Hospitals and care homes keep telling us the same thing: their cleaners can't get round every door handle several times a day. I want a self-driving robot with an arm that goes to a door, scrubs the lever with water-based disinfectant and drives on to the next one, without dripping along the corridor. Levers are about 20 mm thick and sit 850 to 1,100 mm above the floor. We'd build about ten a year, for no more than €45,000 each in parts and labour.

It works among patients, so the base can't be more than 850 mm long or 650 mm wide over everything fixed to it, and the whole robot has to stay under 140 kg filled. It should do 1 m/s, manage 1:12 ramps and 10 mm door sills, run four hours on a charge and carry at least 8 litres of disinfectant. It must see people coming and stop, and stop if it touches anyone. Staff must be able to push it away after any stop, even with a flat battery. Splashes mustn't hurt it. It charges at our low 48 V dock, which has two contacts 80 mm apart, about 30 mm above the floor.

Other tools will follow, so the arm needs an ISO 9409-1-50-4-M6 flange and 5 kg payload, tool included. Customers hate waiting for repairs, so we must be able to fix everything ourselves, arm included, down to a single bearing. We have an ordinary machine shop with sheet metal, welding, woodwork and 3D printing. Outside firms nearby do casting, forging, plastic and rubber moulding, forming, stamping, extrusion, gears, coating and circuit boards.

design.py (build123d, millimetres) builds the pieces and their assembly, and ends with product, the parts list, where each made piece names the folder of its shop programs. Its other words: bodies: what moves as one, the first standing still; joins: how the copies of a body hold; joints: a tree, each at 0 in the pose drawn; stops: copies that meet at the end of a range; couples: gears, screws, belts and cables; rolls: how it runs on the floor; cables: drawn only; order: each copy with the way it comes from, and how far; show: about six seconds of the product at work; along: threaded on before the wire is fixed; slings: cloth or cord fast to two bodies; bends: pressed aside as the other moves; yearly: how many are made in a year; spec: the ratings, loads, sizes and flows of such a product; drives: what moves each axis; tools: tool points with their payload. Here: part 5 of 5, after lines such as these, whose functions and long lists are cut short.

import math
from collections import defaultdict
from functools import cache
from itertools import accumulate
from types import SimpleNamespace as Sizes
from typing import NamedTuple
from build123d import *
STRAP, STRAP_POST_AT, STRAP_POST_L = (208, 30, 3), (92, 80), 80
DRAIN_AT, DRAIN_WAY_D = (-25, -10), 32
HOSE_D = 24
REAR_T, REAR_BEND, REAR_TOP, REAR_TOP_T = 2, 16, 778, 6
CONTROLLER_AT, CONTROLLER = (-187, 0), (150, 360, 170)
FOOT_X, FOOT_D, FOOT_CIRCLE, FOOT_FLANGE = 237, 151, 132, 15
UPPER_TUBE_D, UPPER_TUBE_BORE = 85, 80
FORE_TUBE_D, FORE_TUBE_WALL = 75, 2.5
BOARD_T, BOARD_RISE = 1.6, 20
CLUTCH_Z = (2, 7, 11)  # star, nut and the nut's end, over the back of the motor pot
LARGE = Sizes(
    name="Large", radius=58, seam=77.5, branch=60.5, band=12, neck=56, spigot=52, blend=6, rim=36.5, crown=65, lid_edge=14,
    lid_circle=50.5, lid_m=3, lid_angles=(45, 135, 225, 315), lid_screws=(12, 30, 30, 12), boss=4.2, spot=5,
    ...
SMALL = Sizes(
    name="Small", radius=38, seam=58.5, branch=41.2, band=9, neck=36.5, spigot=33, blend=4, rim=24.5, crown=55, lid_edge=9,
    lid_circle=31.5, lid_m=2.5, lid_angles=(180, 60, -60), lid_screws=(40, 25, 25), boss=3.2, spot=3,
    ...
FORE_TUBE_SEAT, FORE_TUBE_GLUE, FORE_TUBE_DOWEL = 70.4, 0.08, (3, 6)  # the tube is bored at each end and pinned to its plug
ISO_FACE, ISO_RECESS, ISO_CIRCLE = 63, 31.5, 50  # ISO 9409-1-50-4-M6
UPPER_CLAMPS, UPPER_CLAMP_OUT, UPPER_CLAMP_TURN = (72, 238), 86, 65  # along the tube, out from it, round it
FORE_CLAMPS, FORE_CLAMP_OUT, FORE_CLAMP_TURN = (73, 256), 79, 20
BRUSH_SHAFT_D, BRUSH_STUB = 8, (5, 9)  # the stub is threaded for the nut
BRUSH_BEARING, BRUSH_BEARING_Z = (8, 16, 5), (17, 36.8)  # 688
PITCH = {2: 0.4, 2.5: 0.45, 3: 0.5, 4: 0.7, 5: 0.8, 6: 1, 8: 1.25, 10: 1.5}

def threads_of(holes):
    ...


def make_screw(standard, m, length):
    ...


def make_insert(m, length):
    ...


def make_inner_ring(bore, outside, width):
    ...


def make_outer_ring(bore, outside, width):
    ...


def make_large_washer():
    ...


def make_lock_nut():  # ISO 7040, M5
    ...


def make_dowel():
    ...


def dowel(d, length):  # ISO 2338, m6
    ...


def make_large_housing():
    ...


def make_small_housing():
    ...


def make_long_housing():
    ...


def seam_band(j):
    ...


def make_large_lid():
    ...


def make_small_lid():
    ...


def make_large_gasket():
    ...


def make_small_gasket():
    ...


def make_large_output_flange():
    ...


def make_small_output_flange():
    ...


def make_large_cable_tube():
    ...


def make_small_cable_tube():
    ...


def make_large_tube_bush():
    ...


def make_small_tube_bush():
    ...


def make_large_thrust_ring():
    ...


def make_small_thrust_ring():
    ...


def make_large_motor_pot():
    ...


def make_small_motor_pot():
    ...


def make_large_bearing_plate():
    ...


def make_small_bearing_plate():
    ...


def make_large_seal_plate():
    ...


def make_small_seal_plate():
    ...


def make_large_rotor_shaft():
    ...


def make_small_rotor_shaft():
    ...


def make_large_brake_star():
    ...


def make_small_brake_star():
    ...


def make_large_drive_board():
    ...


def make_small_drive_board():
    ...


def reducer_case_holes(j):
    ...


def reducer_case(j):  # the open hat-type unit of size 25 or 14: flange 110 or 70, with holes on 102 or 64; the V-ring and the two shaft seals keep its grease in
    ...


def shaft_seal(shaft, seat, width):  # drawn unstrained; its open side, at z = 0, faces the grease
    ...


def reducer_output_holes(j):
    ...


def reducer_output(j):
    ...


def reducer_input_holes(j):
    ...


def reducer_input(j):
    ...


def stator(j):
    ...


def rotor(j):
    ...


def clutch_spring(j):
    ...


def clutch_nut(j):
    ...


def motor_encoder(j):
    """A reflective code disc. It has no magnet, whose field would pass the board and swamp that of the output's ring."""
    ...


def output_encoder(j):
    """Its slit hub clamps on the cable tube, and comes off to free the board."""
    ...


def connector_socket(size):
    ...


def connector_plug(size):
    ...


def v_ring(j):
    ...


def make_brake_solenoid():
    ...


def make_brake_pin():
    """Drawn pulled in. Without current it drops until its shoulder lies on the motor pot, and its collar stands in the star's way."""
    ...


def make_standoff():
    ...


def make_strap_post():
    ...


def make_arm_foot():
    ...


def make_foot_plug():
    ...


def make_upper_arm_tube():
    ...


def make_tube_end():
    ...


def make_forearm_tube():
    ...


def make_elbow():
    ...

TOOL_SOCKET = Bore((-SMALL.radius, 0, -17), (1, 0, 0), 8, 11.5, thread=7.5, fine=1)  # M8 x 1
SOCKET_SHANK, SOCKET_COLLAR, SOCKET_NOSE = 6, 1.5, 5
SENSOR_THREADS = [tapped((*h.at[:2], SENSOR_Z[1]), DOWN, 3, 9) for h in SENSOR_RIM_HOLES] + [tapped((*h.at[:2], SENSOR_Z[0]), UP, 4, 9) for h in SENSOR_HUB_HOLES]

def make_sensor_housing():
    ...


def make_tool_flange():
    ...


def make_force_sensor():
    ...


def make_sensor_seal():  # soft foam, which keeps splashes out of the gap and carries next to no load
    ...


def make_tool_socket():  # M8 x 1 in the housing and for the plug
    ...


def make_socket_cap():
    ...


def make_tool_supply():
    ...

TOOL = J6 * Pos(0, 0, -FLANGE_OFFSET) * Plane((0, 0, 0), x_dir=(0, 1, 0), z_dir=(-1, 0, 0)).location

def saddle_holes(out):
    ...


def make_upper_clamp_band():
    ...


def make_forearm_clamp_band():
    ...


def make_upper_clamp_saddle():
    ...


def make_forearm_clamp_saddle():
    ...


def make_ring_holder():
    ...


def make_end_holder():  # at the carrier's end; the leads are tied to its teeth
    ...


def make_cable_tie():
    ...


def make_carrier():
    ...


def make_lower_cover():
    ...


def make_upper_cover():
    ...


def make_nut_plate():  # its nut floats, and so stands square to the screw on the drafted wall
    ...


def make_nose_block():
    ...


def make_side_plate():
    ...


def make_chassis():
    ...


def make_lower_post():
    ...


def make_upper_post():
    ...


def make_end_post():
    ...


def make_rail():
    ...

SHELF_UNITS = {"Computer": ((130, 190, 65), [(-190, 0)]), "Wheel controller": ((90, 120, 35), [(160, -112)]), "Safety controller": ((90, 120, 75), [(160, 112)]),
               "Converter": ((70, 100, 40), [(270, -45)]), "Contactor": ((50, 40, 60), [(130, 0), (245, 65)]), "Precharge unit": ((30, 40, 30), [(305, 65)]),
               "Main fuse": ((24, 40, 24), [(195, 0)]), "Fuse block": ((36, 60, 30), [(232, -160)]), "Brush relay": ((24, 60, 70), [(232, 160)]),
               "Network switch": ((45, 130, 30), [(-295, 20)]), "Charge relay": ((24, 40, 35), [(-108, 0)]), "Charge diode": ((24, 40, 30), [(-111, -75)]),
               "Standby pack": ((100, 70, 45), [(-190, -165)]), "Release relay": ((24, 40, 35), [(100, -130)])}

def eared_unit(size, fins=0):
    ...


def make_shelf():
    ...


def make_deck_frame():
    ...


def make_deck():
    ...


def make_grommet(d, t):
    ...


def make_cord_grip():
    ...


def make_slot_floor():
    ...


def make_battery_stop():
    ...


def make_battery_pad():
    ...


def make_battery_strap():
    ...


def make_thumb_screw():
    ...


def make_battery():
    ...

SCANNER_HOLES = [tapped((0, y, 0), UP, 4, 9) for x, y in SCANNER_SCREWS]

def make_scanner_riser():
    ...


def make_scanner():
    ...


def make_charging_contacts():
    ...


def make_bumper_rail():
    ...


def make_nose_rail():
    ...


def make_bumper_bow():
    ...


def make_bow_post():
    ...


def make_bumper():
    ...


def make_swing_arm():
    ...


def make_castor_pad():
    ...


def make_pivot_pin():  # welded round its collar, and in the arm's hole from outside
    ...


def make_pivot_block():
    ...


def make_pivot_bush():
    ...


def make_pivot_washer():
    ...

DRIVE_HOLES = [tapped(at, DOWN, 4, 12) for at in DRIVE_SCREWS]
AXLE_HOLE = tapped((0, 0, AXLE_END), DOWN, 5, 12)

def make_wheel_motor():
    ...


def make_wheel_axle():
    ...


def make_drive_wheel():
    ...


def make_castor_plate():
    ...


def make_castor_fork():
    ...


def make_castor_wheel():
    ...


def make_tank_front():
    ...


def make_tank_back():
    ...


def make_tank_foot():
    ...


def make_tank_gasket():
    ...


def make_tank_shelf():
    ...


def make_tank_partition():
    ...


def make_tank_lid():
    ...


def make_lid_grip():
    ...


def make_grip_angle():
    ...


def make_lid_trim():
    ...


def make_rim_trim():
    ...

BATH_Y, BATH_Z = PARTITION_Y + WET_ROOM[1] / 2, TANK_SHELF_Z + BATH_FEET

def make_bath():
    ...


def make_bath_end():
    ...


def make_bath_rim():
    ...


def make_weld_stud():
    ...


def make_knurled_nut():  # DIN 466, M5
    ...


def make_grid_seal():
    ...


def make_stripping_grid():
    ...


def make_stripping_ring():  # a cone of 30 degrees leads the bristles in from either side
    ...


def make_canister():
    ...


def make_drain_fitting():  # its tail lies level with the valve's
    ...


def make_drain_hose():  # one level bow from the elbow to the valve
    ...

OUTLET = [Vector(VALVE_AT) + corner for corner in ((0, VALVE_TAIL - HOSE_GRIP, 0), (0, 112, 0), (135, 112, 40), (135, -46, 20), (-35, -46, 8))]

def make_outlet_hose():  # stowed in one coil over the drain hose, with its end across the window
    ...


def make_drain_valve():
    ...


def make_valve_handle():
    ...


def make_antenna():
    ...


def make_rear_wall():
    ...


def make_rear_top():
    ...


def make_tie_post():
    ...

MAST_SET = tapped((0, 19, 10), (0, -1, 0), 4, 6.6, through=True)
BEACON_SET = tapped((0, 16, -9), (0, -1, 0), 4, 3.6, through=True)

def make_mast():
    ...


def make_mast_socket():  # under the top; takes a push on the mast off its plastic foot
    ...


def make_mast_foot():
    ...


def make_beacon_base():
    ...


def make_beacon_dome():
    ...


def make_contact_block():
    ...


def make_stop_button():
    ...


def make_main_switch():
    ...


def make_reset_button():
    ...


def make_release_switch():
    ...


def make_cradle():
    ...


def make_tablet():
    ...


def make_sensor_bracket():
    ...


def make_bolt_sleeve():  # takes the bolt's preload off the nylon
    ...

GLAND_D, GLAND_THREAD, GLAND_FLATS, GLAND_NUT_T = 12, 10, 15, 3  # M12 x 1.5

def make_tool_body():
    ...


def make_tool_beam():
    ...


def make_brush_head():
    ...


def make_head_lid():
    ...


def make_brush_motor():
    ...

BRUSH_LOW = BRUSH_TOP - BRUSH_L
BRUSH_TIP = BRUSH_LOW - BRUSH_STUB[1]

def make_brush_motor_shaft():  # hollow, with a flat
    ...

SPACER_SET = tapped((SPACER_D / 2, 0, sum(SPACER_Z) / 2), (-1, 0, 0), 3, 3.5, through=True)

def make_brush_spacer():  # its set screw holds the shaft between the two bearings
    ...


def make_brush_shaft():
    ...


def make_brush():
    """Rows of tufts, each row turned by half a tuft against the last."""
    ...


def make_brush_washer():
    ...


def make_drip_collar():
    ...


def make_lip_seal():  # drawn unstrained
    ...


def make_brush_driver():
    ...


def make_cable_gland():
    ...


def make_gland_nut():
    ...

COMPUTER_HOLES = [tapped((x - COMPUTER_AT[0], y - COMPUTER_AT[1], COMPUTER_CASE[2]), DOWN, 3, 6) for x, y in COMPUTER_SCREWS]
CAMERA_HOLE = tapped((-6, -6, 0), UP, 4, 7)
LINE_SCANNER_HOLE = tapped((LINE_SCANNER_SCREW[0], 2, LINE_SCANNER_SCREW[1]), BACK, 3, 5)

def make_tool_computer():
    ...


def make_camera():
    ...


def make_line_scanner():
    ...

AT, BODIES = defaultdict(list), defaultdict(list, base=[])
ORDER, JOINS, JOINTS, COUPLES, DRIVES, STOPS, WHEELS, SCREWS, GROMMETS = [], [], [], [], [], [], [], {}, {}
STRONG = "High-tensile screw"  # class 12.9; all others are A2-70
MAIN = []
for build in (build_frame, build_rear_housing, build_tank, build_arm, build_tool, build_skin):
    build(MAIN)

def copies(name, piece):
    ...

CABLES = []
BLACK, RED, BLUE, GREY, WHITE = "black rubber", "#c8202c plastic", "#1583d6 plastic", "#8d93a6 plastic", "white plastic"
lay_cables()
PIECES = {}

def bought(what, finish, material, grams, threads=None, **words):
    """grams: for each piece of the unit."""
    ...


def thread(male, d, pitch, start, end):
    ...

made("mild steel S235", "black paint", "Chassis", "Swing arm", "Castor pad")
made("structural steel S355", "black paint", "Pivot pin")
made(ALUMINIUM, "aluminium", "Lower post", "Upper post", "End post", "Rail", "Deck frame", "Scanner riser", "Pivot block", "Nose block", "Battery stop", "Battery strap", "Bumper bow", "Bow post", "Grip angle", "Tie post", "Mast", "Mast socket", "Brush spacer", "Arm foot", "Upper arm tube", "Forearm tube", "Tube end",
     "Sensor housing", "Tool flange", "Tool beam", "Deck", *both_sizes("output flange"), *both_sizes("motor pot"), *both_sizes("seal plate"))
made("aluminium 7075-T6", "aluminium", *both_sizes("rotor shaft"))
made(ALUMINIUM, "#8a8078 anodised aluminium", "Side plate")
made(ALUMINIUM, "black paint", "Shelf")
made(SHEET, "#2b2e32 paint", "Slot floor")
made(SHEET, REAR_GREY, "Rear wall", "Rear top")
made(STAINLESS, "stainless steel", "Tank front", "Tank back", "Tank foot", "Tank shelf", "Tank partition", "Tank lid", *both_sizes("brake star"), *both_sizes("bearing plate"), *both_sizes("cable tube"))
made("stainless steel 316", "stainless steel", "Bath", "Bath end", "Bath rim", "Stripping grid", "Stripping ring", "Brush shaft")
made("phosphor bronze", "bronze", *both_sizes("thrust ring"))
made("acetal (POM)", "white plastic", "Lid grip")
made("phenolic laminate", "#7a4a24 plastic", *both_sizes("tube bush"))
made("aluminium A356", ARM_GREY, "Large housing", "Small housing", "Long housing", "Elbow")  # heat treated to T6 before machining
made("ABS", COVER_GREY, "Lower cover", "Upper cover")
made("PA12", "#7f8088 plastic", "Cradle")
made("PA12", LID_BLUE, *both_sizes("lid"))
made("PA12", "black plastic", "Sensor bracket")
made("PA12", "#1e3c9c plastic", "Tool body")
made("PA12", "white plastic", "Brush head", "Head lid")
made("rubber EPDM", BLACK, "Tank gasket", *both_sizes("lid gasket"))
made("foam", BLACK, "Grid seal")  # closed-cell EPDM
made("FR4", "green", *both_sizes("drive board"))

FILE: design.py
for j, gear, rating, motor, gear_grams, motor_grams in ((LARGE, 25, 67, "85 x 13, bore 51, 1.4 N m, 3.9 at peak", (850, 400, 120), (332, 120)), (SMALL, 14, 7.8, "50 x 14, bore 26, 0.42 N m, 1.2 at peak", (290, 125, 50), (112, 49))):
    n = j.name
    bought(f"strain wave reducer, open hat-type hollow unit {gear} with crossed roller bearing, flange {2 * j.flange}, 100 to 1, {rating} N m", "grey steel", "alloy steel",
           dict(zip((f"{n} reducer case", f"{n} reducer output", f"{n} reducer input"), gear_grams)),
           {f"{n} reducer case": threads_of(reducer_case_holes(j)), f"{n} reducer output": threads_of(reducer_output_holes(j)), f"{n} reducer input": threads_of(reducer_input_holes(j))})
    bought(f"frameless torque motor {motor}, 0.15 N m/A, for 3000 rpm at 48 V", "copper", "laminated steel and copper", {f"{n} motor stator": motor_grams[0]})
    bought(f"frameless torque motor {motor}, 0.15 N m/A, for 3000 rpm at 48 V", "nickel", "steel ring with neodymium magnets", {f"{n} motor rotor": motor_grams[1]})
    PIECES.update({f"{n} bearing {ring_} ring": {"bought": f"BEARING {j.bearing}"} for ring_ in ("inner", "outer")})
    size, scale_ = round(2 * j.stem), (j.stem / LARGE.stem) ** 2
    bought(f"nested wave spring {2 * j.nut:g} x {size + 2.4:g}, free height 5, {j.clutch} N at 3", "stainless steel", "spring stainless steel", {f"{n} clutch spring": 4 * scale_})
    bought(f"self-locking slotted round nut M{size}x1", "blackened steel", "steel", {f"{n} clutch nut": 12 * scale_}, {f"{n} clutch nut": thread(False, size, 1, j.back + CLUTCH_Z[1], j.back + CLUTCH_Z[2])})
    bought(f"reflective encoder disc {2 * j.encoder}, {j.code_lines} lines, on a hub, for the motor", "aluminium", "aluminium", {f"{n} motor encoder": 10 * scale_})
    bought(f"magnetic encoder ring {2 * j.encoder}, two poles across, 0.7 T, for the output, on a clamp hub", "dark grey plastic", "bonded neodymium", {f"{n} output encoder": 31 * scale_})
    bought(f"V-ring seal {round(2 * j.front)}", BLACK, "rubber NBR", {f"{n} V-ring": 2})
    for name, seal in (("hub", j.hub_seal), ("tube", j.tube_seal)):
        bought("grease seal {} x {} x {}, single lip on a steel case".format(*seal), BLACK, "rubber NBR", {f"{n} {name} seal": seal[1] * seal[2] / 40})
    bought(f"flat sealing band {round(2 * j.neck)} x {j.band}", "#25262b rubber", "rubber NBR", {f"{n} seam band": 10 * scale_})
    PIECES[f"{n} rotor shaft"]["threads"] = thread(True, size, 1, j.back + CLUTCH_Z[1] - 1, j.back + 12)
    PIECES[f"{n} spigot dowel"] = {"bought": "ISO2338 {}x{}".format(*j.dowel)}
for name, kind, grams in (("Large bus", "Micro-Fit 3.0, 2 x 3 poles, 8.5 A a pole", 1.5), ("Small bus", "JST PHD, 2 x 4 poles, 3 A a pole", 0.4), ("Large motor", "Hirose DF63, 3 poles, 15 A", 1.5), ("Small motor", "JST XH, 3 poles, 3 A", 0.4)):
    bought(f"upright board socket {kind}", "white plastic", "PA66", {f"{name} socket": grams})
    bought(f"keyed crimp plug {kind}", "white plastic", "PA66", {f"{name} plug": grams})
bought("sprung pin solenoid 10 x 10, 48 V 2 W to pull in, 0.3 W to hold", "zinc steel", "steel", {"Brake solenoid": 5, "Brake pin": 2})
bought("hexagon standoff M3 x 20, male and female", "brass", "brass", {"Standoff": 4}, {"Standoff": thread(True, 3, 0.5, 0, -6) + thread(False, 3, 0.5, BOARD_RISE, BOARD_RISE - 7)})
bought("six-axis force sensor 50 x 16 with strain-gauged spokes, 200 N, 10 N m, ten times overload", "aluminium", "aluminium 7075", {"Force sensor": 55}, {"Force sensor": threads_of(SENSOR_THREADS)})
bought("self-adhesive foam ring 55 x 61 x 1.5", BLACK, "foam EPDM", {"Sensor seal": 0.2})
bought("panel socket M8, eight pins, 30 V 1.5 A, IP67, threads M8 x 1", "nickel", "brass", {"Tool socket": 4},
       {"Tool socket": thread(True, TOOL_SOCKET.d, TOOL_SOCKET.pitch, 0, SOCKET_SHANK) + thread(True, TOOL_SOCKET.d, TOOL_SOCKET.pitch, -SOCKET_COLLAR, -SOCKET_COLLAR - SOCKET_NOSE)})
bought("sealing cap M8 x 1, IP67", "black plastic", "PA66", {"Socket cap": 0.4}, {"Socket cap": thread(False, TOOL_SOCKET.d, TOOL_SOCKET.pitch, -SOCKET_COLLAR - 0.5, -SOCKET_COLLAR - SOCKET_NOSE)})
bought("potted step-down module, 30 to 60 V in, 24 V 0.6 A out, current-limited, on a thermal adhesive pad", "black plastic", "epoxy", {"Tool supply": 2})
bought("blanking plug 12", BLACK, "rubber", {"Foot plug": 1})
bought("three-axis cable carrier 43, ball-and-socket links", "#1c1d20 plastic", "PA6", {"Cable carrier": 420}, flexible=True)
for name, d, out in (("Upper clamp", UPPER_TUBE_D, UPPER_CLAMP_OUT), ("Forearm clamp", FORE_TUBE_D, FORE_CLAMP_OUT)):
    bought(f"band clamp with saddle, for a tube of {d}", "black paint", "spring steel", {f"{name} band": 25}, flexible=True)
    bought(f"band clamp with saddle, for a tube of {d}", "black plastic", "PA6-GF30 with brass inserts", {f"{name} saddle": 25}, {f"{name} saddle": threads_of(saddle_holes(out))})
bought("clip-on ring holder for a cable carrier 43", "black plastic", "PA6", {"Ring holder": 30})
bought("clip-on ring holder with strain relief teeth, for a cable carrier 43", "black plastic", "PA6", {"End holder": 35})
bought("cable tie 4.8 x 200", "white plastic", "PA66", {"Cable tie": 1}, flexible=True)
bought("brushless planetary gear motor 60, 48 V 200 W, 20 to 1, with encoder and power-off brake", "black paint", "steel", {"Wheel motor": 2300, "Wheel axle": 100},
       {"Wheel motor": threads_of(DRIVE_HOLES), "Wheel axle": threads_of([AXLE_HOLE])})
bought("drive wheel 150 x 40, polyurethane on cast iron, bore 14 with keyway", "#c98a2c rubber", "polyurethane on cast iron", {"Drive wheel": 1900})
bought("swivel castor 80 with plate, 100 kg", "zinc steel", "steel", {"Castor plate": 220, "Castor fork": 260})
bought("swivel castor 80 with plate, 100 kg", "grey rubber", "polyurethane on nylon", {"Castor wheel": 160})
bought("flanged sintered bush 20 x 26 x 20, flange 32 x 3", "bronze", "sintered bronze SINT-A50, oil-soaked", {"Pivot bush": 34})
bought("large or penny washer M8, 30 x 1.5", "zinc steel", "steel", {"Pivot washer": 7.7})
bought("male-female hexagon standoff M5 x 80 + 8, 8 across flats", "zinc steel", "steel", {"Strap post": 34},
       {"Strap post": thread(True, 5, 0.8, 0, -8) + thread(False, 5, 0.8, STRAP_POST_L, STRAP_POST_L - 11)})
bought("knurled thumb screw M5 x 12, low, head 20 x 4, with a locking patch", "stainless steel", "stainless steel 303", {"Thumb screw": 11}, {"Thumb screw": thread(True, 5, 0.8, 0, -12)})
bought("floating nut plate M5, for bonding", "stainless steel", "stainless steel", {"Nut plate": 5}, {"Nut plate": thread(False, 5, 0.8, 0.6, 6)})
bought("large washer 5.3 x 20", "zinc steel", "steel", {"Large washer": 3})
bought("LiFePO4 battery 48 V 30 Ah with management board, protection and thermistor, sunk terminals and end grips", "#2f8fa3 plastic", "cased cells", {"Battery": 15000})
bought("charging contact block, two poles, 48 V 20 A", "black plastic", "copper in PA6", {"Charging contacts": 300})
bought("safety laser scanner with Ethernet, 270 degrees, 24 V 4 W", "black plastic", "PC and aluminium", {"Navigation scanner": 300}, {"Navigation scanner": threads_of(SCANNER_HOLES)})
bought("switching safety edge, D-section 40 x 30, mitred to a U, clip-on", "#202124 rubber", "rubber EPDM", {"Bumper": 900})
bought("dovetail rail 16 x 4 for a safety edge, 430 long, drilled", "aluminium", "aluminium", {"Bumper rail": 60})
bought("dovetail rail 16 x 4 for a safety edge, 430 long, rolled to radius 440, drilled", "aluminium", "aluminium", {"Nose rail": 60})
bought("self-adhesive foam pad 25 x 30 x 6", BLACK, "foam EPDM", {"Battery pad": 1})
bought("split cord grip with a rubber insert for six leads", "black plastic", "PA6", {"Cord grip": 20})
bought("fanless computer 24 V 60 W", "black paint", "aluminium", {"Computer": 2000})
bought("two-axis servo controller 48 V, 2 x 15 A, with a 24 V logic input, brake outputs, two-channel safe stop and safe torque off", "aluminium", "aluminium", {"Wheel controller": 450})
bought("two-channel safety controller 24 V 5 W, with instant and delayed outputs", "yellow plastic", "PC", {"Safety controller": 450})
bought("DC converter 48 V to 24 V, 240 W", "aluminium", "aluminium", {"Converter": 450})
bought("contactor 48 V 100 A with a mirror contact, coil 24 V", "black plastic", "PBT", {"Contactor": 350})
bought("precharge unit 48 V, resistor 22 ohm 50 W and relay, coil 24 V", "aluminium", "aluminium", {"Precharge unit": 70})
bought("fuse block 24 V, seven ways: 1, 2, 2, 2, 2, 3 and 5 A", "black plastic", "PBT", {"Fuse block": 70})
bought("safety relay with two forcibly guided contacts, 24 V 6 A", "yellow plastic", "PC", {"Brush relay": 110})
bought("fuse 40 A, 58 V, in its holder", "black plastic", "PBT", {"Main fuse": 60})
bought("relay 48 V 30 A with a fuse of 25 A and a signal contact, coil 48 V", "black plastic", "PBT", {"Charge relay": 60})
bought("ideal diode module 80 V 30 A", "aluminium", "aluminium", {"Charge diode": 50})
bought("DC standby supply 24 V 2 A with charger and its own NiMH cells, 0.8 Ah", "grey plastic", "cased cells", {"Standby pack": 450})
bought("relay with four changeover contacts, 24 V 6 A, coil 24 V", "black plastic", "PBT", {"Release relay": 60})
bought("PoE network switch, eight ports, IEEE 802.3af, with a 48 V booster, 24 V 30 W", "grey paint", "steel", {"Network switch": 330})
bought("arm controller for 48 V DC, 600 W, with a 24 V logic input, two-channel stop inputs, fuse and braking resistor", "black paint", "aluminium", {"Arm controller": 4300})
bought("emergency stop button 22, head 40, twist to release", "red plastic", "PC", {"Stop button": 25}, {"Stop button": thread(True, 22, 1, 0, -16)})
bought("latching push switch 22", "black plastic", "PC", {"Main switch": 15}, {"Main switch": thread(True, 22, 1, 0, -16)})
bought("push button 22, flush", "blue plastic", "PC", {"Reset button": 15}, {"Reset button": thread(True, 22, 1, 0, -16)})
bought("selector switch 22, two latching positions", "black plastic", "PC", {"Release switch": 20}, {"Release switch": thread(True, 22, 1, 0, -16)})
bought("contact block, two poles, 24 V 6 A", "grey plastic", "PC", {"Contact block": 25}, {"Contact block": thread(False, 22, 1, -REAR_TOP_T, -18)})
bought("tube collar 25 for a beacon", "black plastic", "PA6-GF30", {"Mast foot": 35}, {"Mast foot": threads_of([MAST_SET])})
bought("LED beacon 70 with tube adapter, 24 V 3 W", "black plastic", "PA6-GF30", {"Beacon base": 70}, {"Beacon base": threads_of([BEACON_SET]) + thread(True, 70, 1.5, 40, 48)})
bought("LED beacon 70 with tube adapter, 24 V 3 W", "#b8f2cf plastic", "PC", {"Beacon dome": 50}, {"Beacon dome": thread(False, 70, 1.5, 41, 48)})
bought("tablet 10.4 inch with its own battery", "#2b3146 paint", "aluminium and glass", {"Tablet": 460})
bought("wireless antenna, USB, on an adhesive mount", "#7ea2c6 plastic", "ABS", {"Antenna": 45})
bought("edge trim 9, clip-on, 0.8 m", BLACK, "rubber EPDM", {"Lid trim": 55})
bought("edge trim 9, clip-on, 1 m", BLACK, "rubber EPDM", {"Rim trim": 65})
bought("canister 5 l", "white plastic", "HDPE", {"Canister": 230})
bought("weld-in elbow with hose tail 16, spigot 21", "stainless steel", "stainless steel 316", {"Drain fitting": 175})
bought("weld stud M5 x 16, ISO 13918 PT, stainless", "stainless steel", "stainless steel 316", {"Weld stud": 2.1}, {"Weld stud": thread(True, 5, 0.8, 2, 16)})
bought("angle valve with hose tails 16", "black plastic", "PP", {"Drain valve": 70})
bought("angle valve with hose tails 16", "#1466d8 plastic", "PP", {"Valve handle": 8})
bought("braided silicone hose 16 x 24, 260 long", "#c9cfe3 rubber", "silicone", {"Drain hose": 80}, tube=HOSE_D)
bought("braided silicone hose 16 x 24, 470 long", "#c9cfe3 rubber", "silicone", {"Outlet hose": 145}, tube=HOSE_D)
bought("single-board computer in its case, fed by PoE (IEEE 802.3af), 5 W", "#24272b plastic", "ABS", {"Tool computer": 110}, {"Tool computer": threads_of(COMPUTER_HOLES)})
bought("USB colour camera", "#2a2b2e plastic", "ABS", {"Camera": 70}, {"Camera": threads_of([CAMERA_HOLE])})
bought("line laser scanner module", "light grey plastic", "ABS", {"Line scanner": 15}, {"Line scanner": threads_of([LINE_SCANNER_HOLE])})
bought("two-channel DC motor driver 24 V 2 A with current limit, on an adhesive pad", "white plastic", "ABS", {"Brush driver": 40})
bought("cable gland M12 x 1.5 for leads of 3 to 6.5, IP68", "black plastic", "PA6", {"Cable gland": 4}, {"Cable gland": thread(True, GLAND_D, 1.5, 0, -GLAND_THREAD)})
bought("lock nut M12 x 1.5 for a cable gland", "nickel", "brass", {"Gland nut": 2}, {"Gland nut": thread(False, GLAND_D, 1.5, 0, GLAND_NUT_T)})
bought("flat gear motor 24 V 5 W, 200 rpm, hollow shaft 8 with flat", "zinc steel", "steel", {"Brush motor": 50, "Brush motor shaft": 7})
bought("roller brush 50 x 80, bore 8 with flat", "#e6d9ae plastic", "PBT bristles on PP", {"Brush": 30})
bought("large washer 5.3 x 15, stainless", "stainless steel", "stainless steel", {"Brush washer": 1.4})
bought("flanged compression limiter for M6, 12 long", "stainless steel", "stainless steel", {"Bolt sleeve": 3})
bought("drip collar 8", "white rubber", "silicone", {"Drip collar": 1})
bought("lip seal 8 x 15 x 3", BLACK, "rubber FKM", {"Lip seal": 0.7})
PIECES.update({f"Brush bearing {ring_} ring": {"bought": "BEARING 688"} for ring_ in ("inner", "outer")})
PIECES["Lock nut"] = {"bought": "ISO7040 M5", "finish": "stainless steel"}
PIECES["Knurled nut"] = {"bought": "DIN466 M5", "finish": "stainless steel"}
PIECES["Brush shaft"]["threads"] = thread(True, BRUSH_STUB[0], PITCH[BRUSH_STUB[0]], BRUSH_TIP, BRUSH_LOW - 1)
PIECES["Brush spacer"]["threads"] = threads_of([SPACER_SET])
PIECES.update({"Foot dowel": {"bought": "ISO2338 8x20"}, "Flange dowel": {"bought": "ISO2338 6x12"}, "Tube dowel": {"bought": "ISO2338 {}x{}".format(*FORE_TUBE_DOWEL)}})
for name, (d, t) in GROMMETS.items():
    bought(f"cable grommet for a hole of {d} in a wall of {t}", BLACK, "rubber EPDM", {name: d * t / 80})
PIECES.update({name: {"bought": "INSERT " + name.split()[1]} for name in AT if name.startswith("Insert")})
for name, (standard, m, length) in SCREWS.items():
    grade, finish = (" 12.9", "blackened steel") if name.startswith(STRONG) else ("", "stainless steel")
    PIECES[name] = {"bought": f"{standard} M{m}x{length}{grade}", "finish": finish}


BATH_TURN, BATH_WRIST = -29.2, -57.8
PLUNGE = ((15.7, -25.3, 170.4), (14.8, -37.9, 156.9), (13, -43.5, 149.5), (10.3, -48.4, 141.9))


def arm_move(seconds, *angles, brushes=None):
    spin = {"brush 1": brushes, "brush 2": -brushes} if brushes else {}
    return {"move": {**{f"joint {n}": angle for n, angle in enumerate(angles, 1)}, **spin}, "seconds": seconds}


if __name__ == "__main__":
    assembly = Compound(children=[
        *copies("Chassis", make_chassis()),  # Chassis
        *copies("Grommet 24x8", make_grommet(24, 8)),  # Grommet 24x8
        *copies("Swing arm", make_swing_arm()),  # Swing arm
        *copies("Pivot pin", make_pivot_pin()),  # Pivot pin
        *copies("Castor pad", make_castor_pad()),  # Castor pad
        *copies("Wheel motor", make_wheel_motor()),  # Wheel motor
        *copies("Wheel axle", make_wheel_axle()),  # Wheel axle
        *copies("Cap screw M4x20", make_screw("ISO4762", 4, 20)),  # Cap screw M4x20
        *copies("Drive wheel", make_drive_wheel()),  # Drive wheel
        *copies("Large washer", make_large_washer()),  # Large washer
        *copies("Cap screw M5x12", make_screw("ISO4762", 5, 12)),  # Cap screw M5x12
        *copies("Pivot block", make_pivot_block()),  # Pivot block
        *copies("Pivot bush", make_pivot_bush()),  # Pivot bush
        *copies("Pivot washer", make_pivot_washer()),  # Pivot washer
        *copies("Cap screw M8x16", make_screw("ISO4762", 8, 16)),  # Cap screw M8x16
        *copies("Countersunk screw M6x20", make_screw("ISO10642", 6, 20)),  # Countersunk screw M6x20
        *copies("Castor plate", make_castor_plate()),  # Castor plate
        *copies("Castor fork", make_castor_fork()),  # Castor fork
        *copies("Castor wheel", make_castor_wheel()),  # Castor wheel
        *copies("Button screw M6x10", make_screw("ISO7380", 6, 10)),  # Button screw M6x10
        *copies("Lower post", make_lower_post()),  # Lower post
        *copies("Battery stop", make_battery_stop()),  # Battery stop
        *copies("Cap screw M5x16", make_screw("ISO4762", 5, 16)),  # Cap screw M5x16
        *copies("Nose block", make_nose_block()),  # Nose block
        *copies("Cap screw M5x30", make_screw("ISO4762", 5, 30)),  # Cap screw M5x30
        *copies("Scanner riser", make_scanner_riser()),  # Scanner riser
        *copies("Navigation scanner", make_scanner()),  # Navigation scanner
        *copies("Countersunk screw M4x30", make_screw("ISO10642", 4, 30)),  # Countersunk screw M4x30
        *copies("Bow post", make_bow_post()),  # Bow post
        *copies("Bumper bow", make_bumper_bow()),  # Bumper bow
        *copies("Cap screw M8x70", make_screw("ISO4762", 8, 70)),  # Cap screw M8x70
        *copies("Charging contacts", make_charging_contacts()),  # Charging contacts
        *copies("Slot floor", make_slot_floor()),  # Slot floor
        *copies("Button screw M3x8", make_screw("ISO7380", 3, 8)),  # Button screw M3x8
        *copies("Shelf", make_shelf()),  # Shelf
        *copies("End post", make_end_post()),  # End post
        *copies("Countersunk screw M6x16", make_screw("ISO10642", 6, 16)),  # Countersunk screw M6x16
        *copies("Computer", eared_unit(SHELF_UNITS["Computer"][0], 11)),  # Computer
        *copies("Cap screw M4x6", make_screw("ISO4762", 4, 6)),  # Cap screw M4x6
        *copies("Wheel controller", eared_unit(SHELF_UNITS["Wheel controller"][0])),  # Wheel controller
        *copies("Safety controller", eared_unit(SHELF_UNITS["Safety controller"][0])),  # Safety controller
        *copies("Converter", eared_unit(SHELF_UNITS["Converter"][0])),  # Converter
        *copies("Contactor", eared_unit(SHELF_UNITS["Contactor"][0])),  # Contactor
        *copies("Precharge unit", eared_unit(SHELF_UNITS["Precharge unit"][0])),  # Precharge unit
        *copies("Main fuse", eared_unit(SHELF_UNITS["Main fuse"][0])),  # Main fuse
        *copies("Fuse block", eared_unit(SHELF_UNITS["Fuse block"][0])),  # Fuse block
        *copies("Brush relay", eared_unit(SHELF_UNITS["Brush relay"][0])),  # Brush relay
        *copies("Network switch", eared_unit(SHELF_UNITS["Network switch"][0])),  # Network switch
        *copies("Charge relay", eared_unit(SHELF_UNITS["Charge relay"][0])),  # Charge relay
        *copies("Charge diode", eared_unit(SHELF_UNITS["Charge diode"][0])),  # Charge diode
        *copies("Standby pack", eared_unit(SHELF_UNITS["Standby pack"][0])),  # Standby pack
        *copies("Release relay", eared_unit(SHELF_UNITS["Release relay"][0])),  # Release relay
        *copies("Rail", make_rail()),  # Rail
        *copies("Upper post", make_upper_post()),  # Upper post
        *copies("Countersunk screw M6x40", make_screw("ISO10642", 6, 40)),  # Countersunk screw M6x40
        *copies("Cap screw M6x45", make_screw("ISO4762", 6, 45)),  # Cap screw M6x45
        *copies("Battery", make_battery()),  # Battery
        *copies("Strap post", make_strap_post()),  # Strap post
        *copies("Battery strap", make_battery_strap()),  # Battery strap
        *copies("Battery pad", make_battery_pad()),  # Battery pad
        *copies("Thumb screw", make_thumb_screw()),  # Thumb screw
        *copies("Deck frame", make_deck_frame()),  # Deck frame
        *copies("Countersunk screw M4x20", make_screw("ISO10642", 4, 20)),  # Countersunk screw M4x20
        *copies("Foot dowel", make_dowel()),  # Foot dowel
        *copies("Cord grip", make_cord_grip()),  # Cord grip
        *copies("Cap screw M4x25", make_screw("ISO4762", 4, 25)),  # Cap screw M4x25
        *copies("Deck", make_deck()),  # Deck
        *copies("Grommet 24x4", make_grommet(24, 4)),  # Grommet 24x4
        *copies("Grommet 36x4", make_grommet(36, 4)),  # Grommet 36x4
        *copies("Tie post", make_tie_post()),  # Tie post
        *copies("Countersunk screw M5x12", make_screw("ISO10642", 5, 12)),  # Countersunk screw M5x12
        *copies("Countersunk screw M5x25", make_screw("ISO10642", 5, 25)),  # Countersunk screw M5x25
        *copies("Arm controller", eared_unit(CONTROLLER, 11)),  # Arm controller
        *copies("Cap screw M4x12", make_screw("ISO4762", 4, 12)),  # Cap screw M4x12
        *copies("Rear wall", make_rear_wall()),  # Rear wall
        *copies("Rear top", make_rear_top()),  # Rear top
        *copies("Grommet 12x6", make_grommet(12, 6)),  # Grommet 12x6
        *copies("Grommet 12x2", make_grommet(12, 2)),  # Grommet 12x2
        *copies("Cradle", make_cradle()),  # Cradle
        *copies("Insert M4x8", make_insert(4, 8)),  # Insert M4x8
        *copies("Mast socket", make_mast_socket()),  # Mast socket
        *copies("Grommet 12x3", make_grommet(12, 3)),  # Grommet 12x3
        *copies("Mast foot", make_mast_foot()),  # Mast foot
        *copies("Stop button", make_stop_button()),  # Stop button
        *copies("Contact block", make_contact_block()),  # Contact block
        *copies("Main switch", make_main_switch()),  # Main switch
        *copies("Reset button", make_reset_button()),  # Reset button
        *copies("Release switch", make_release_switch()),  # Release switch
        *copies("Mast", make_mast()),  # Mast
        *copies("Set screw M4x6", make_screw("ISO4026", 4, 6)),  # Set screw M4x6
        *copies("Beacon base", make_beacon_base()),  # Beacon base
        *copies("Set screw M4x3", make_screw("ISO4026", 4, 3)),  # Set screw M4x3
        *copies("Beacon dome", make_beacon_dome()),  # Beacon dome
        *copies("Countersunk screw M5x16", make_screw("ISO10642", 5, 16)),  # Countersunk screw M5x16
        *copies("Tablet", make_tablet()),  # Tablet
        *copies("Drain valve", make_drain_valve()),  # Drain valve
        *copies("Valve handle", make_valve_handle()),  # Valve handle
        *copies("Cap screw M4x8", make_screw("ISO4762", 4, 8)),  # Cap screw M4x8
        *copies("Tank gasket", make_tank_gasket()),  # Tank gasket
        *copies("Tank foot", make_tank_foot()),  # Tank foot
        *copies("Tank back", make_tank_back()),  # Tank back
        *copies("Tank shelf", make_tank_shelf()),  # Tank shelf
        *copies("Tank partition", make_tank_partition()),  # Tank partition
        *copies("Tank front", make_tank_front()),  # Tank front
        *copies("Bath", make_bath()),  # Bath
        *copies("Bath end", make_bath_end()),  # Bath end
        *copies("Drain fitting", make_drain_fitting()),  # Drain fitting
        *copies("Bath rim", make_bath_rim()),  # Bath rim
        *copies("Weld stud", make_weld_stud()),  # Weld stud
        *copies("Cap screw M4x16", make_screw("ISO4762", 4, 16)),  # Cap screw M4x16
        *copies("Drain hose", make_drain_hose()),  # Drain hose
        *copies("Outlet hose", make_outlet_hose()),  # Outlet hose
        *copies("Rim trim", make_rim_trim()),  # Rim trim
        *copies("Stripping grid", make_stripping_grid()),  # Stripping grid
        *copies("Stripping ring", make_stripping_ring()),  # Stripping ring
        *copies("Grid seal", make_grid_seal()),  # Grid seal
        *copies("Knurled nut", make_knurled_nut()),  # Knurled nut
        *copies("Canister", make_canister()),  # Canister
        *copies("Antenna", make_antenna()),  # Antenna
        *copies("Tank lid", make_tank_lid()),  # Tank lid
        *copies("Lid grip", make_lid_grip()),  # Lid grip
        *copies("Button screw M4x10", make_screw("ISO7380", 4, 10)),  # Button screw M4x10
        *copies("Grip angle", make_grip_angle()),  # Grip angle
        *copies("Lid trim", make_lid_trim()),  # Lid trim
        *copies("Arm foot", make_arm_foot()),  # Arm foot
        *copies("Cap screw M8x30", make_screw("ISO4762", 8, 30)),  # Cap screw M8x30
        *copies("Foot plug", make_foot_plug()),  # Foot plug
        *copies("Large reducer case", reducer_case(LARGE)),  # Large reducer case
        *copies("Large reducer output", reducer_output(LARGE)),  # Large reducer output
        *copies("Large reducer input", reducer_input(LARGE)),  # Large reducer input
        *copies("Large seal plate", make_large_seal_plate()),  # Large seal plate
        *copies("Large hub seal", shaft_seal(*LARGE.hub_seal)),  # Large hub seal
        *copies("Cap screw M3x6", make_screw("ISO4762", 3, 6)),  # Cap screw M3x6
        *copies("Large tube seal", shaft_seal(*LARGE.tube_seal)),  # Large tube seal
        *copies("Large rotor shaft", make_large_rotor_shaft()),  # Large rotor shaft
        *copies("High-tensile screw M3x25", make_screw("ISO4762", 3, 25)),  # High-tensile screw M3x25
        *copies("Large motor rotor", rotor(LARGE)),  # Large motor rotor
        *copies("Large motor pot", make_large_motor_pot()),  # Large motor pot
        *copies("Large bearing outer ring", make_outer_ring(2 * LARGE.stem, 2 * LARGE.race, LARGE.race_w)),  # Large bearing outer ring
        *copies("Large bearing inner ring", make_inner_ring(2 * LARGE.stem, 2 * LARGE.race, LARGE.race_w)),  # Large bearing inner ring
        *copies("Large bearing plate", make_large_bearing_plate()),  # Large bearing plate
        *copies("Large motor stator", stator(LARGE)),  # Large motor stator
        *copies("Large thrust ring", make_large_thrust_ring()),  # Large thrust ring
        *copies("Large brake star", make_large_brake_star()),  # Large brake star
        *copies("Large clutch spring", clutch_spring(LARGE)),  # Large clutch spring
        *copies("Large clutch nut", clutch_nut(LARGE)),  # Large clutch nut
        *copies("Large motor encoder", motor_encoder(LARGE)),  # Large motor encoder
        *copies("Standoff", make_standoff()),  # Standoff
        *copies("Brake solenoid", make_brake_solenoid()),  # Brake solenoid
        *copies("Brake pin", make_brake_pin()),  # Brake pin
        *copies("Large drive board", make_large_drive_board()),  # Large drive board
        *copies("Large motor socket", connector_socket(LARGE.motor_plug)),  # Large motor socket
        *copies("Large bus socket", connector_socket(LARGE.bus_plug)),  # Large bus socket
        *copies("Large tube bush", make_large_tube_bush()),  # Large tube bush
        *copies("Large motor plug", connector_plug(LARGE.motor_plug)),  # Large motor plug
        *copies("Button screw M3x6", make_screw("ISO7380", 3, 6)),  # Button screw M3x6
        *copies("Large housing", make_large_housing()),  # Large housing
        *copies("High-tensile screw M4x20", make_screw("ISO4762", 4, 20)),  # High-tensile screw M4x20
        *copies("Large V-ring", v_ring(LARGE)),  # Large V-ring
        *copies("Large output flange", make_large_output_flange()),  # Large output flange
        *copies("Large cable tube", make_large_cable_tube()),  # Large cable tube
        *copies("Large spigot dowel", dowel(*LARGE.dowel)),  # Large spigot dowel
        *copies("High-tensile screw M4x12", make_screw("ISO4762", 4, 12)),  # High-tensile screw M4x12
        *copies("Large output encoder", output_encoder(LARGE)),  # Large output encoder
        *copies("Large bus plug", connector_plug(LARGE.bus_plug)),  # Large bus plug
        *copies("Large lid gasket", make_large_gasket()),  # Large lid gasket
        *copies("Large lid", make_large_lid()),  # Large lid
        *copies("Cap screw M3x12", make_screw("ISO4762", 3, 12)),  # Cap screw M3x12
        *copies("Cap screw M3x30", make_screw("ISO4762", 3, 30)),  # Cap screw M3x30
        *copies("Countersunk screw M4x12", make_screw("ISO10642", 4, 12)),  # Countersunk screw M4x12
        *copies("Large seam band", seam_band(LARGE)),  # Large seam band
        *copies("Upper arm tube", make_upper_arm_tube()),  # Upper arm tube
        *copies("Elbow", make_elbow()),  # Elbow
        *copies("Forearm tube", make_forearm_tube()),  # Forearm tube
        *copies("Tube end", make_tube_end()),  # Tube end
        *copies("Tube dowel", dowel(*FORE_TUBE_DOWEL)),  # Tube dowel
        *copies("Small spigot dowel", dowel(*SMALL.dowel)),  # Small spigot dowel
        *copies("Countersunk screw M3x10", make_screw("ISO10642", 3, 10)),  # Countersunk screw M3x10
        *copies("Small seam band", seam_band(SMALL)),  # Small seam band
        *copies("Small reducer case", reducer_case(SMALL)),  # Small reducer case
        *copies("Small reducer output", reducer_output(SMALL)),  # Small reducer output
        *copies("Small reducer input", reducer_input(SMALL)),  # Small reducer input
        *copies("Small seal plate", make_small_seal_plate()),  # Small seal plate
        *copies("Small hub seal", shaft_seal(*SMALL.hub_seal)),  # Small hub seal
        *copies("Cap screw M2x6", make_screw("ISO4762", 2, 6)),  # Cap screw M2x6
        *copies("Small tube seal", shaft_seal(*SMALL.tube_seal)),  # Small tube seal
        *copies("Small rotor shaft", make_small_rotor_shaft()),  # Small rotor shaft
        *copies("High-tensile screw M2x25", make_screw("ISO4762", 2, 25)),  # High-tensile screw M2x25
        *copies("Small motor rotor", rotor(SMALL)),  # Small motor rotor
        *copies("Small motor pot", make_small_motor_pot()),  # Small motor pot
        *copies("Small bearing outer ring", make_outer_ring(2 * SMALL.stem, 2 * SMALL.race, SMALL.race_w)),  # Small bearing outer ring
        *copies("Small bearing inner ring", make_inner_ring(2 * SMALL.stem, 2 * SMALL.race, SMALL.race_w)),  # Small bearing inner ring
        *copies("Small bearing plate", make_small_bearing_plate()),  # Small bearing plate
        *copies("Small motor stator", stator(SMALL)),  # Small motor stator
        *copies("Small thrust ring", make_small_thrust_ring()),  # Small thrust ring
        *copies("Small brake star", make_small_brake_star()),  # Small brake star
        *copies("Small clutch spring", clutch_spring(SMALL)),  # Small clutch spring
        *copies("Small clutch nut", clutch_nut(SMALL)),  # Small clutch nut
        *copies("Small motor encoder", motor_encoder(SMALL)),  # Small motor encoder
        *copies("Small drive board", make_small_drive_board()),  # Small drive board
        *copies("Small motor socket", connector_socket(SMALL.motor_plug)),  # Small motor socket
        *copies("Small bus socket", connector_socket(SMALL.bus_plug)),  # Small bus socket
        *copies("Small tube bush", make_small_tube_bush()),  # Small tube bush
        *copies("Small motor plug", connector_plug(SMALL.motor_plug)),  # Small motor plug
        *copies("Long housing", make_long_housing()),  # Long housing
        *copies("High-tensile screw M3x16", make_screw("ISO4762", 3, 16)),  # High-tensile screw M3x16
        *copies("Small V-ring", v_ring(SMALL)),  # Small V-ring
        *copies("Small output flange", make_small_output_flange()),  # Small output flange
        *copies("Small cable tube", make_small_cable_tube()),  # Small cable tube
        *copies("High-tensile screw M3x8", make_screw("ISO4762", 3, 8)),  # High-tensile screw M3x8
        *copies("Small output encoder", output_encoder(SMALL)),  # Small output encoder
        *copies("Small bus plug", connector_plug(SMALL.bus_plug)),  # Small bus plug
        *copies("Small lid gasket", make_small_gasket()),  # Small lid gasket
        *copies("Small lid", make_small_lid()),  # Small lid
        *copies("Cap screw M2.5x40", make_screw("ISO4762", 2.5, 40)),  # Cap screw M2.5x40
        *copies("Cap screw M2.5x25", make_screw("ISO4762", 2.5, 25)),  # Cap screw M2.5x25
        *copies("Small housing", make_small_housing()),  # Small housing
        *copies("Tool flange", make_tool_flange()),  # Tool flange
        *copies("Flange dowel", dowel(6, 12)),  # Flange dowel
        *copies("Force sensor", make_force_sensor()),  # Force sensor
        *copies("Countersunk screw M4x16", make_screw("ISO10642", 4, 16)),  # Countersunk screw M4x16
        *copies("Sensor seal", make_sensor_seal()),  # Sensor seal
        *copies("Sensor housing", make_sensor_housing()),  # Sensor housing

        *copies("Tool socket", make_tool_socket()),  # Tool socket
        *copies("Socket cap", make_socket_cap()),  # Socket cap
        *copies("Tool supply", make_tool_supply()),  # Tool supply
        *copies("High-tensile screw M3x12", make_screw("ISO4762", 3, 12)),  # High-tensile screw M3x12
        *copies("Upper clamp saddle", make_upper_clamp_saddle()),  # Upper clamp saddle
        *copies("Upper clamp band", make_upper_clamp_band()),  # Upper clamp band
        *copies("Ring holder", make_ring_holder()),  # Ring holder
        *copies("Cap screw M4x10", make_screw("ISO4762", 4, 10)),  # Cap screw M4x10
        *copies("Forearm clamp saddle", make_forearm_clamp_saddle()),  # Forearm clamp saddle
        *copies("Forearm clamp band", make_forearm_clamp_band()),  # Forearm clamp band
        *copies("Cable carrier", make_carrier()),  # Cable carrier
        *copies("End holder", make_end_holder()),  # End holder
        *copies("Cable tie", make_cable_tie()),  # Cable tie
        *copies("Sensor bracket", make_sensor_bracket()),  # Sensor bracket
        *copies("Camera", make_camera()),  # Camera
        *copies("Tool computer", make_tool_computer()),  # Tool computer
        *copies("Cap screw M3x10", make_screw("ISO4762", 3, 10)),  # Cap screw M3x10
        *copies("Line scanner", make_line_scanner()),  # Line scanner
        *copies("Cap screw M3x8", make_screw("ISO4762", 3, 8)),  # Cap screw M3x8
        *copies("Bolt sleeve", make_bolt_sleeve()),  # Bolt sleeve
        *copies("Cap screw M6x20", make_screw("ISO4762", 6, 20)),  # Cap screw M6x20
        *copies("Tool body", make_tool_body()),  # Tool body
        *copies("Insert M3x5", make_insert(3, 5)),  # Insert M3x5
        *copies("Brush driver", make_brush_driver()),  # Brush driver
        *copies("Cable gland", make_cable_gland()),  # Cable gland
        *copies("Gland nut", make_gland_nut()),  # Gland nut
        *copies("Brush head", make_brush_head()),  # Brush head
        *copies("Brush shaft", make_brush_shaft()),  # Brush shaft
        *copies("Brush bearing outer ring", make_outer_ring(*BRUSH_BEARING)),  # Brush bearing outer ring
        *copies("Brush bearing inner ring", make_inner_ring(*BRUSH_BEARING)),  # Brush bearing inner ring
        *copies("Brush spacer", make_brush_spacer()),  # Brush spacer
        *copies("Set screw M3x3", make_screw("ISO4026", 3, 3)),  # Set screw M3x3
        *copies("Brush motor", make_brush_motor()),  # Brush motor
        *copies("Brush motor shaft", make_brush_motor_shaft()),  # Brush motor shaft
        *copies("Lip seal", make_lip_seal()),  # Lip seal
        *copies("Drip collar", make_drip_collar()),  # Drip collar
        *copies("Brush", make_brush()),  # Brush
        *copies("Brush washer", make_brush_washer()),  # Brush washer
        *copies("Lock nut", make_lock_nut()),  # Lock nut
        *copies("Head lid", make_head_lid()),  # Head lid
        *copies("Tool beam", make_tool_beam()),  # Tool beam
        *copies("Grommet 8x2", make_grommet(8, 2)),  # Grommet 8x2
        *copies("Button screw M3x35", make_screw("ISO7380", 3, 35)),  # Button screw M3x35
        *copies("Lower cover", make_lower_cover()),  # Lower cover
        *copies("Nut plate", make_nut_plate()),  # Nut plate
        *copies("Upper cover", make_upper_cover()),  # Upper cover
        *copies("Side plate", make_side_plate()),  # Side plate
        *copies("Bumper rail", make_bumper_rail()),  # Bumper rail
        *copies("Countersunk screw M3x8", make_screw("ISO10642", 3, 8)),  # Countersunk screw M3x8
        *copies("Nose rail", make_nose_rail()),  # Nose rail
        *copies("Countersunk screw M3x16", make_screw("ISO10642", 3, 16)),  # Countersunk screw M3x16
        *copies("Bumper", make_bumper()),  # Bumper
    ])

product = {
    "name": "Wipe-disinfection robot",
    "yearly": 10,
    "pieces": PIECES,
    "bodies": dict(BODIES),
    "joins": JOINS,
    "joints": JOINTS,
    "stops": STOPS,
    "couples": COUPLES,
    "drives": DRIVES,
    "bends": [["Brush-1", "Stripping ring-2"], ["Brush-2", "Stripping ring-1"]],
    "slings": [["Cable carrier-1", "upper arm", "forearm"]],  # it also bends at its loose end when joints 1 and 2 turn
    "rolls": {"along": [1, 0, 0], "wheels": WHEELS},  # it also steers, by the difference of its two drive wheels
    "tools": [{"on": "Tool flange-1", "at": list(TOOL.position), "payload_kg": 5}],
    "cables": CABLES,
    "order": ORDER + MAIN,
    "show": [
        arm_move(0.4, -6.9, -2.4, 0.5, -1.9, -6.9, -8, brushes=360),
        arm_move(0.6, 7.3, 1.7, 0.3, 1.9, 7.3, 8, brushes=900),
        arm_move(0.4, 0, -5, 20.5, 15.6, 0, 0),
        arm_move(1.3, -25, 15, 10, 160, BATH_WRIST, 180),
        *[arm_move(seconds, BATH_TURN, *angles, BATH_WRIST, 180) for seconds, angles in zip((0.4, 0.3, 0.15, 0.15), PLUNGE)],
        {"move": {"brush 1": 1260, "brush 2": -1260}, "seconds": 0.5},
        *[arm_move(seconds, BATH_TURN, *angles, BATH_WRIST, 180) for seconds, angles in zip((0.2, 0.2, 0.4), PLUNGE[-2::-1])],
        {"move": {"roll": 500}, "seconds": 1.1}],
    "spec": {"grams": 124000,
             "volts": 48, "watts": 1100, "run_hours": 4,  # the watts are the peak; the hours hold at a mean of 350 W
             "flows": [{"of": "water", "bar": 0.02, "bore": 10, "open": {"drain valve": 90},  # watery disinfectant, poured into the bath from the canister
                        "in": [*DRAIN_AT, BATH_Z - 5], "out": list(OUTLET[-1] + (OUTLET[-2] - OUTLET[-1]) / 20)}],
             "mates": [["Tool flange-1", f"PCD {ISO_CIRCLE}"], ["Arm foot-1", f"PCD {FOOT_CIRCLE}"]]},
}
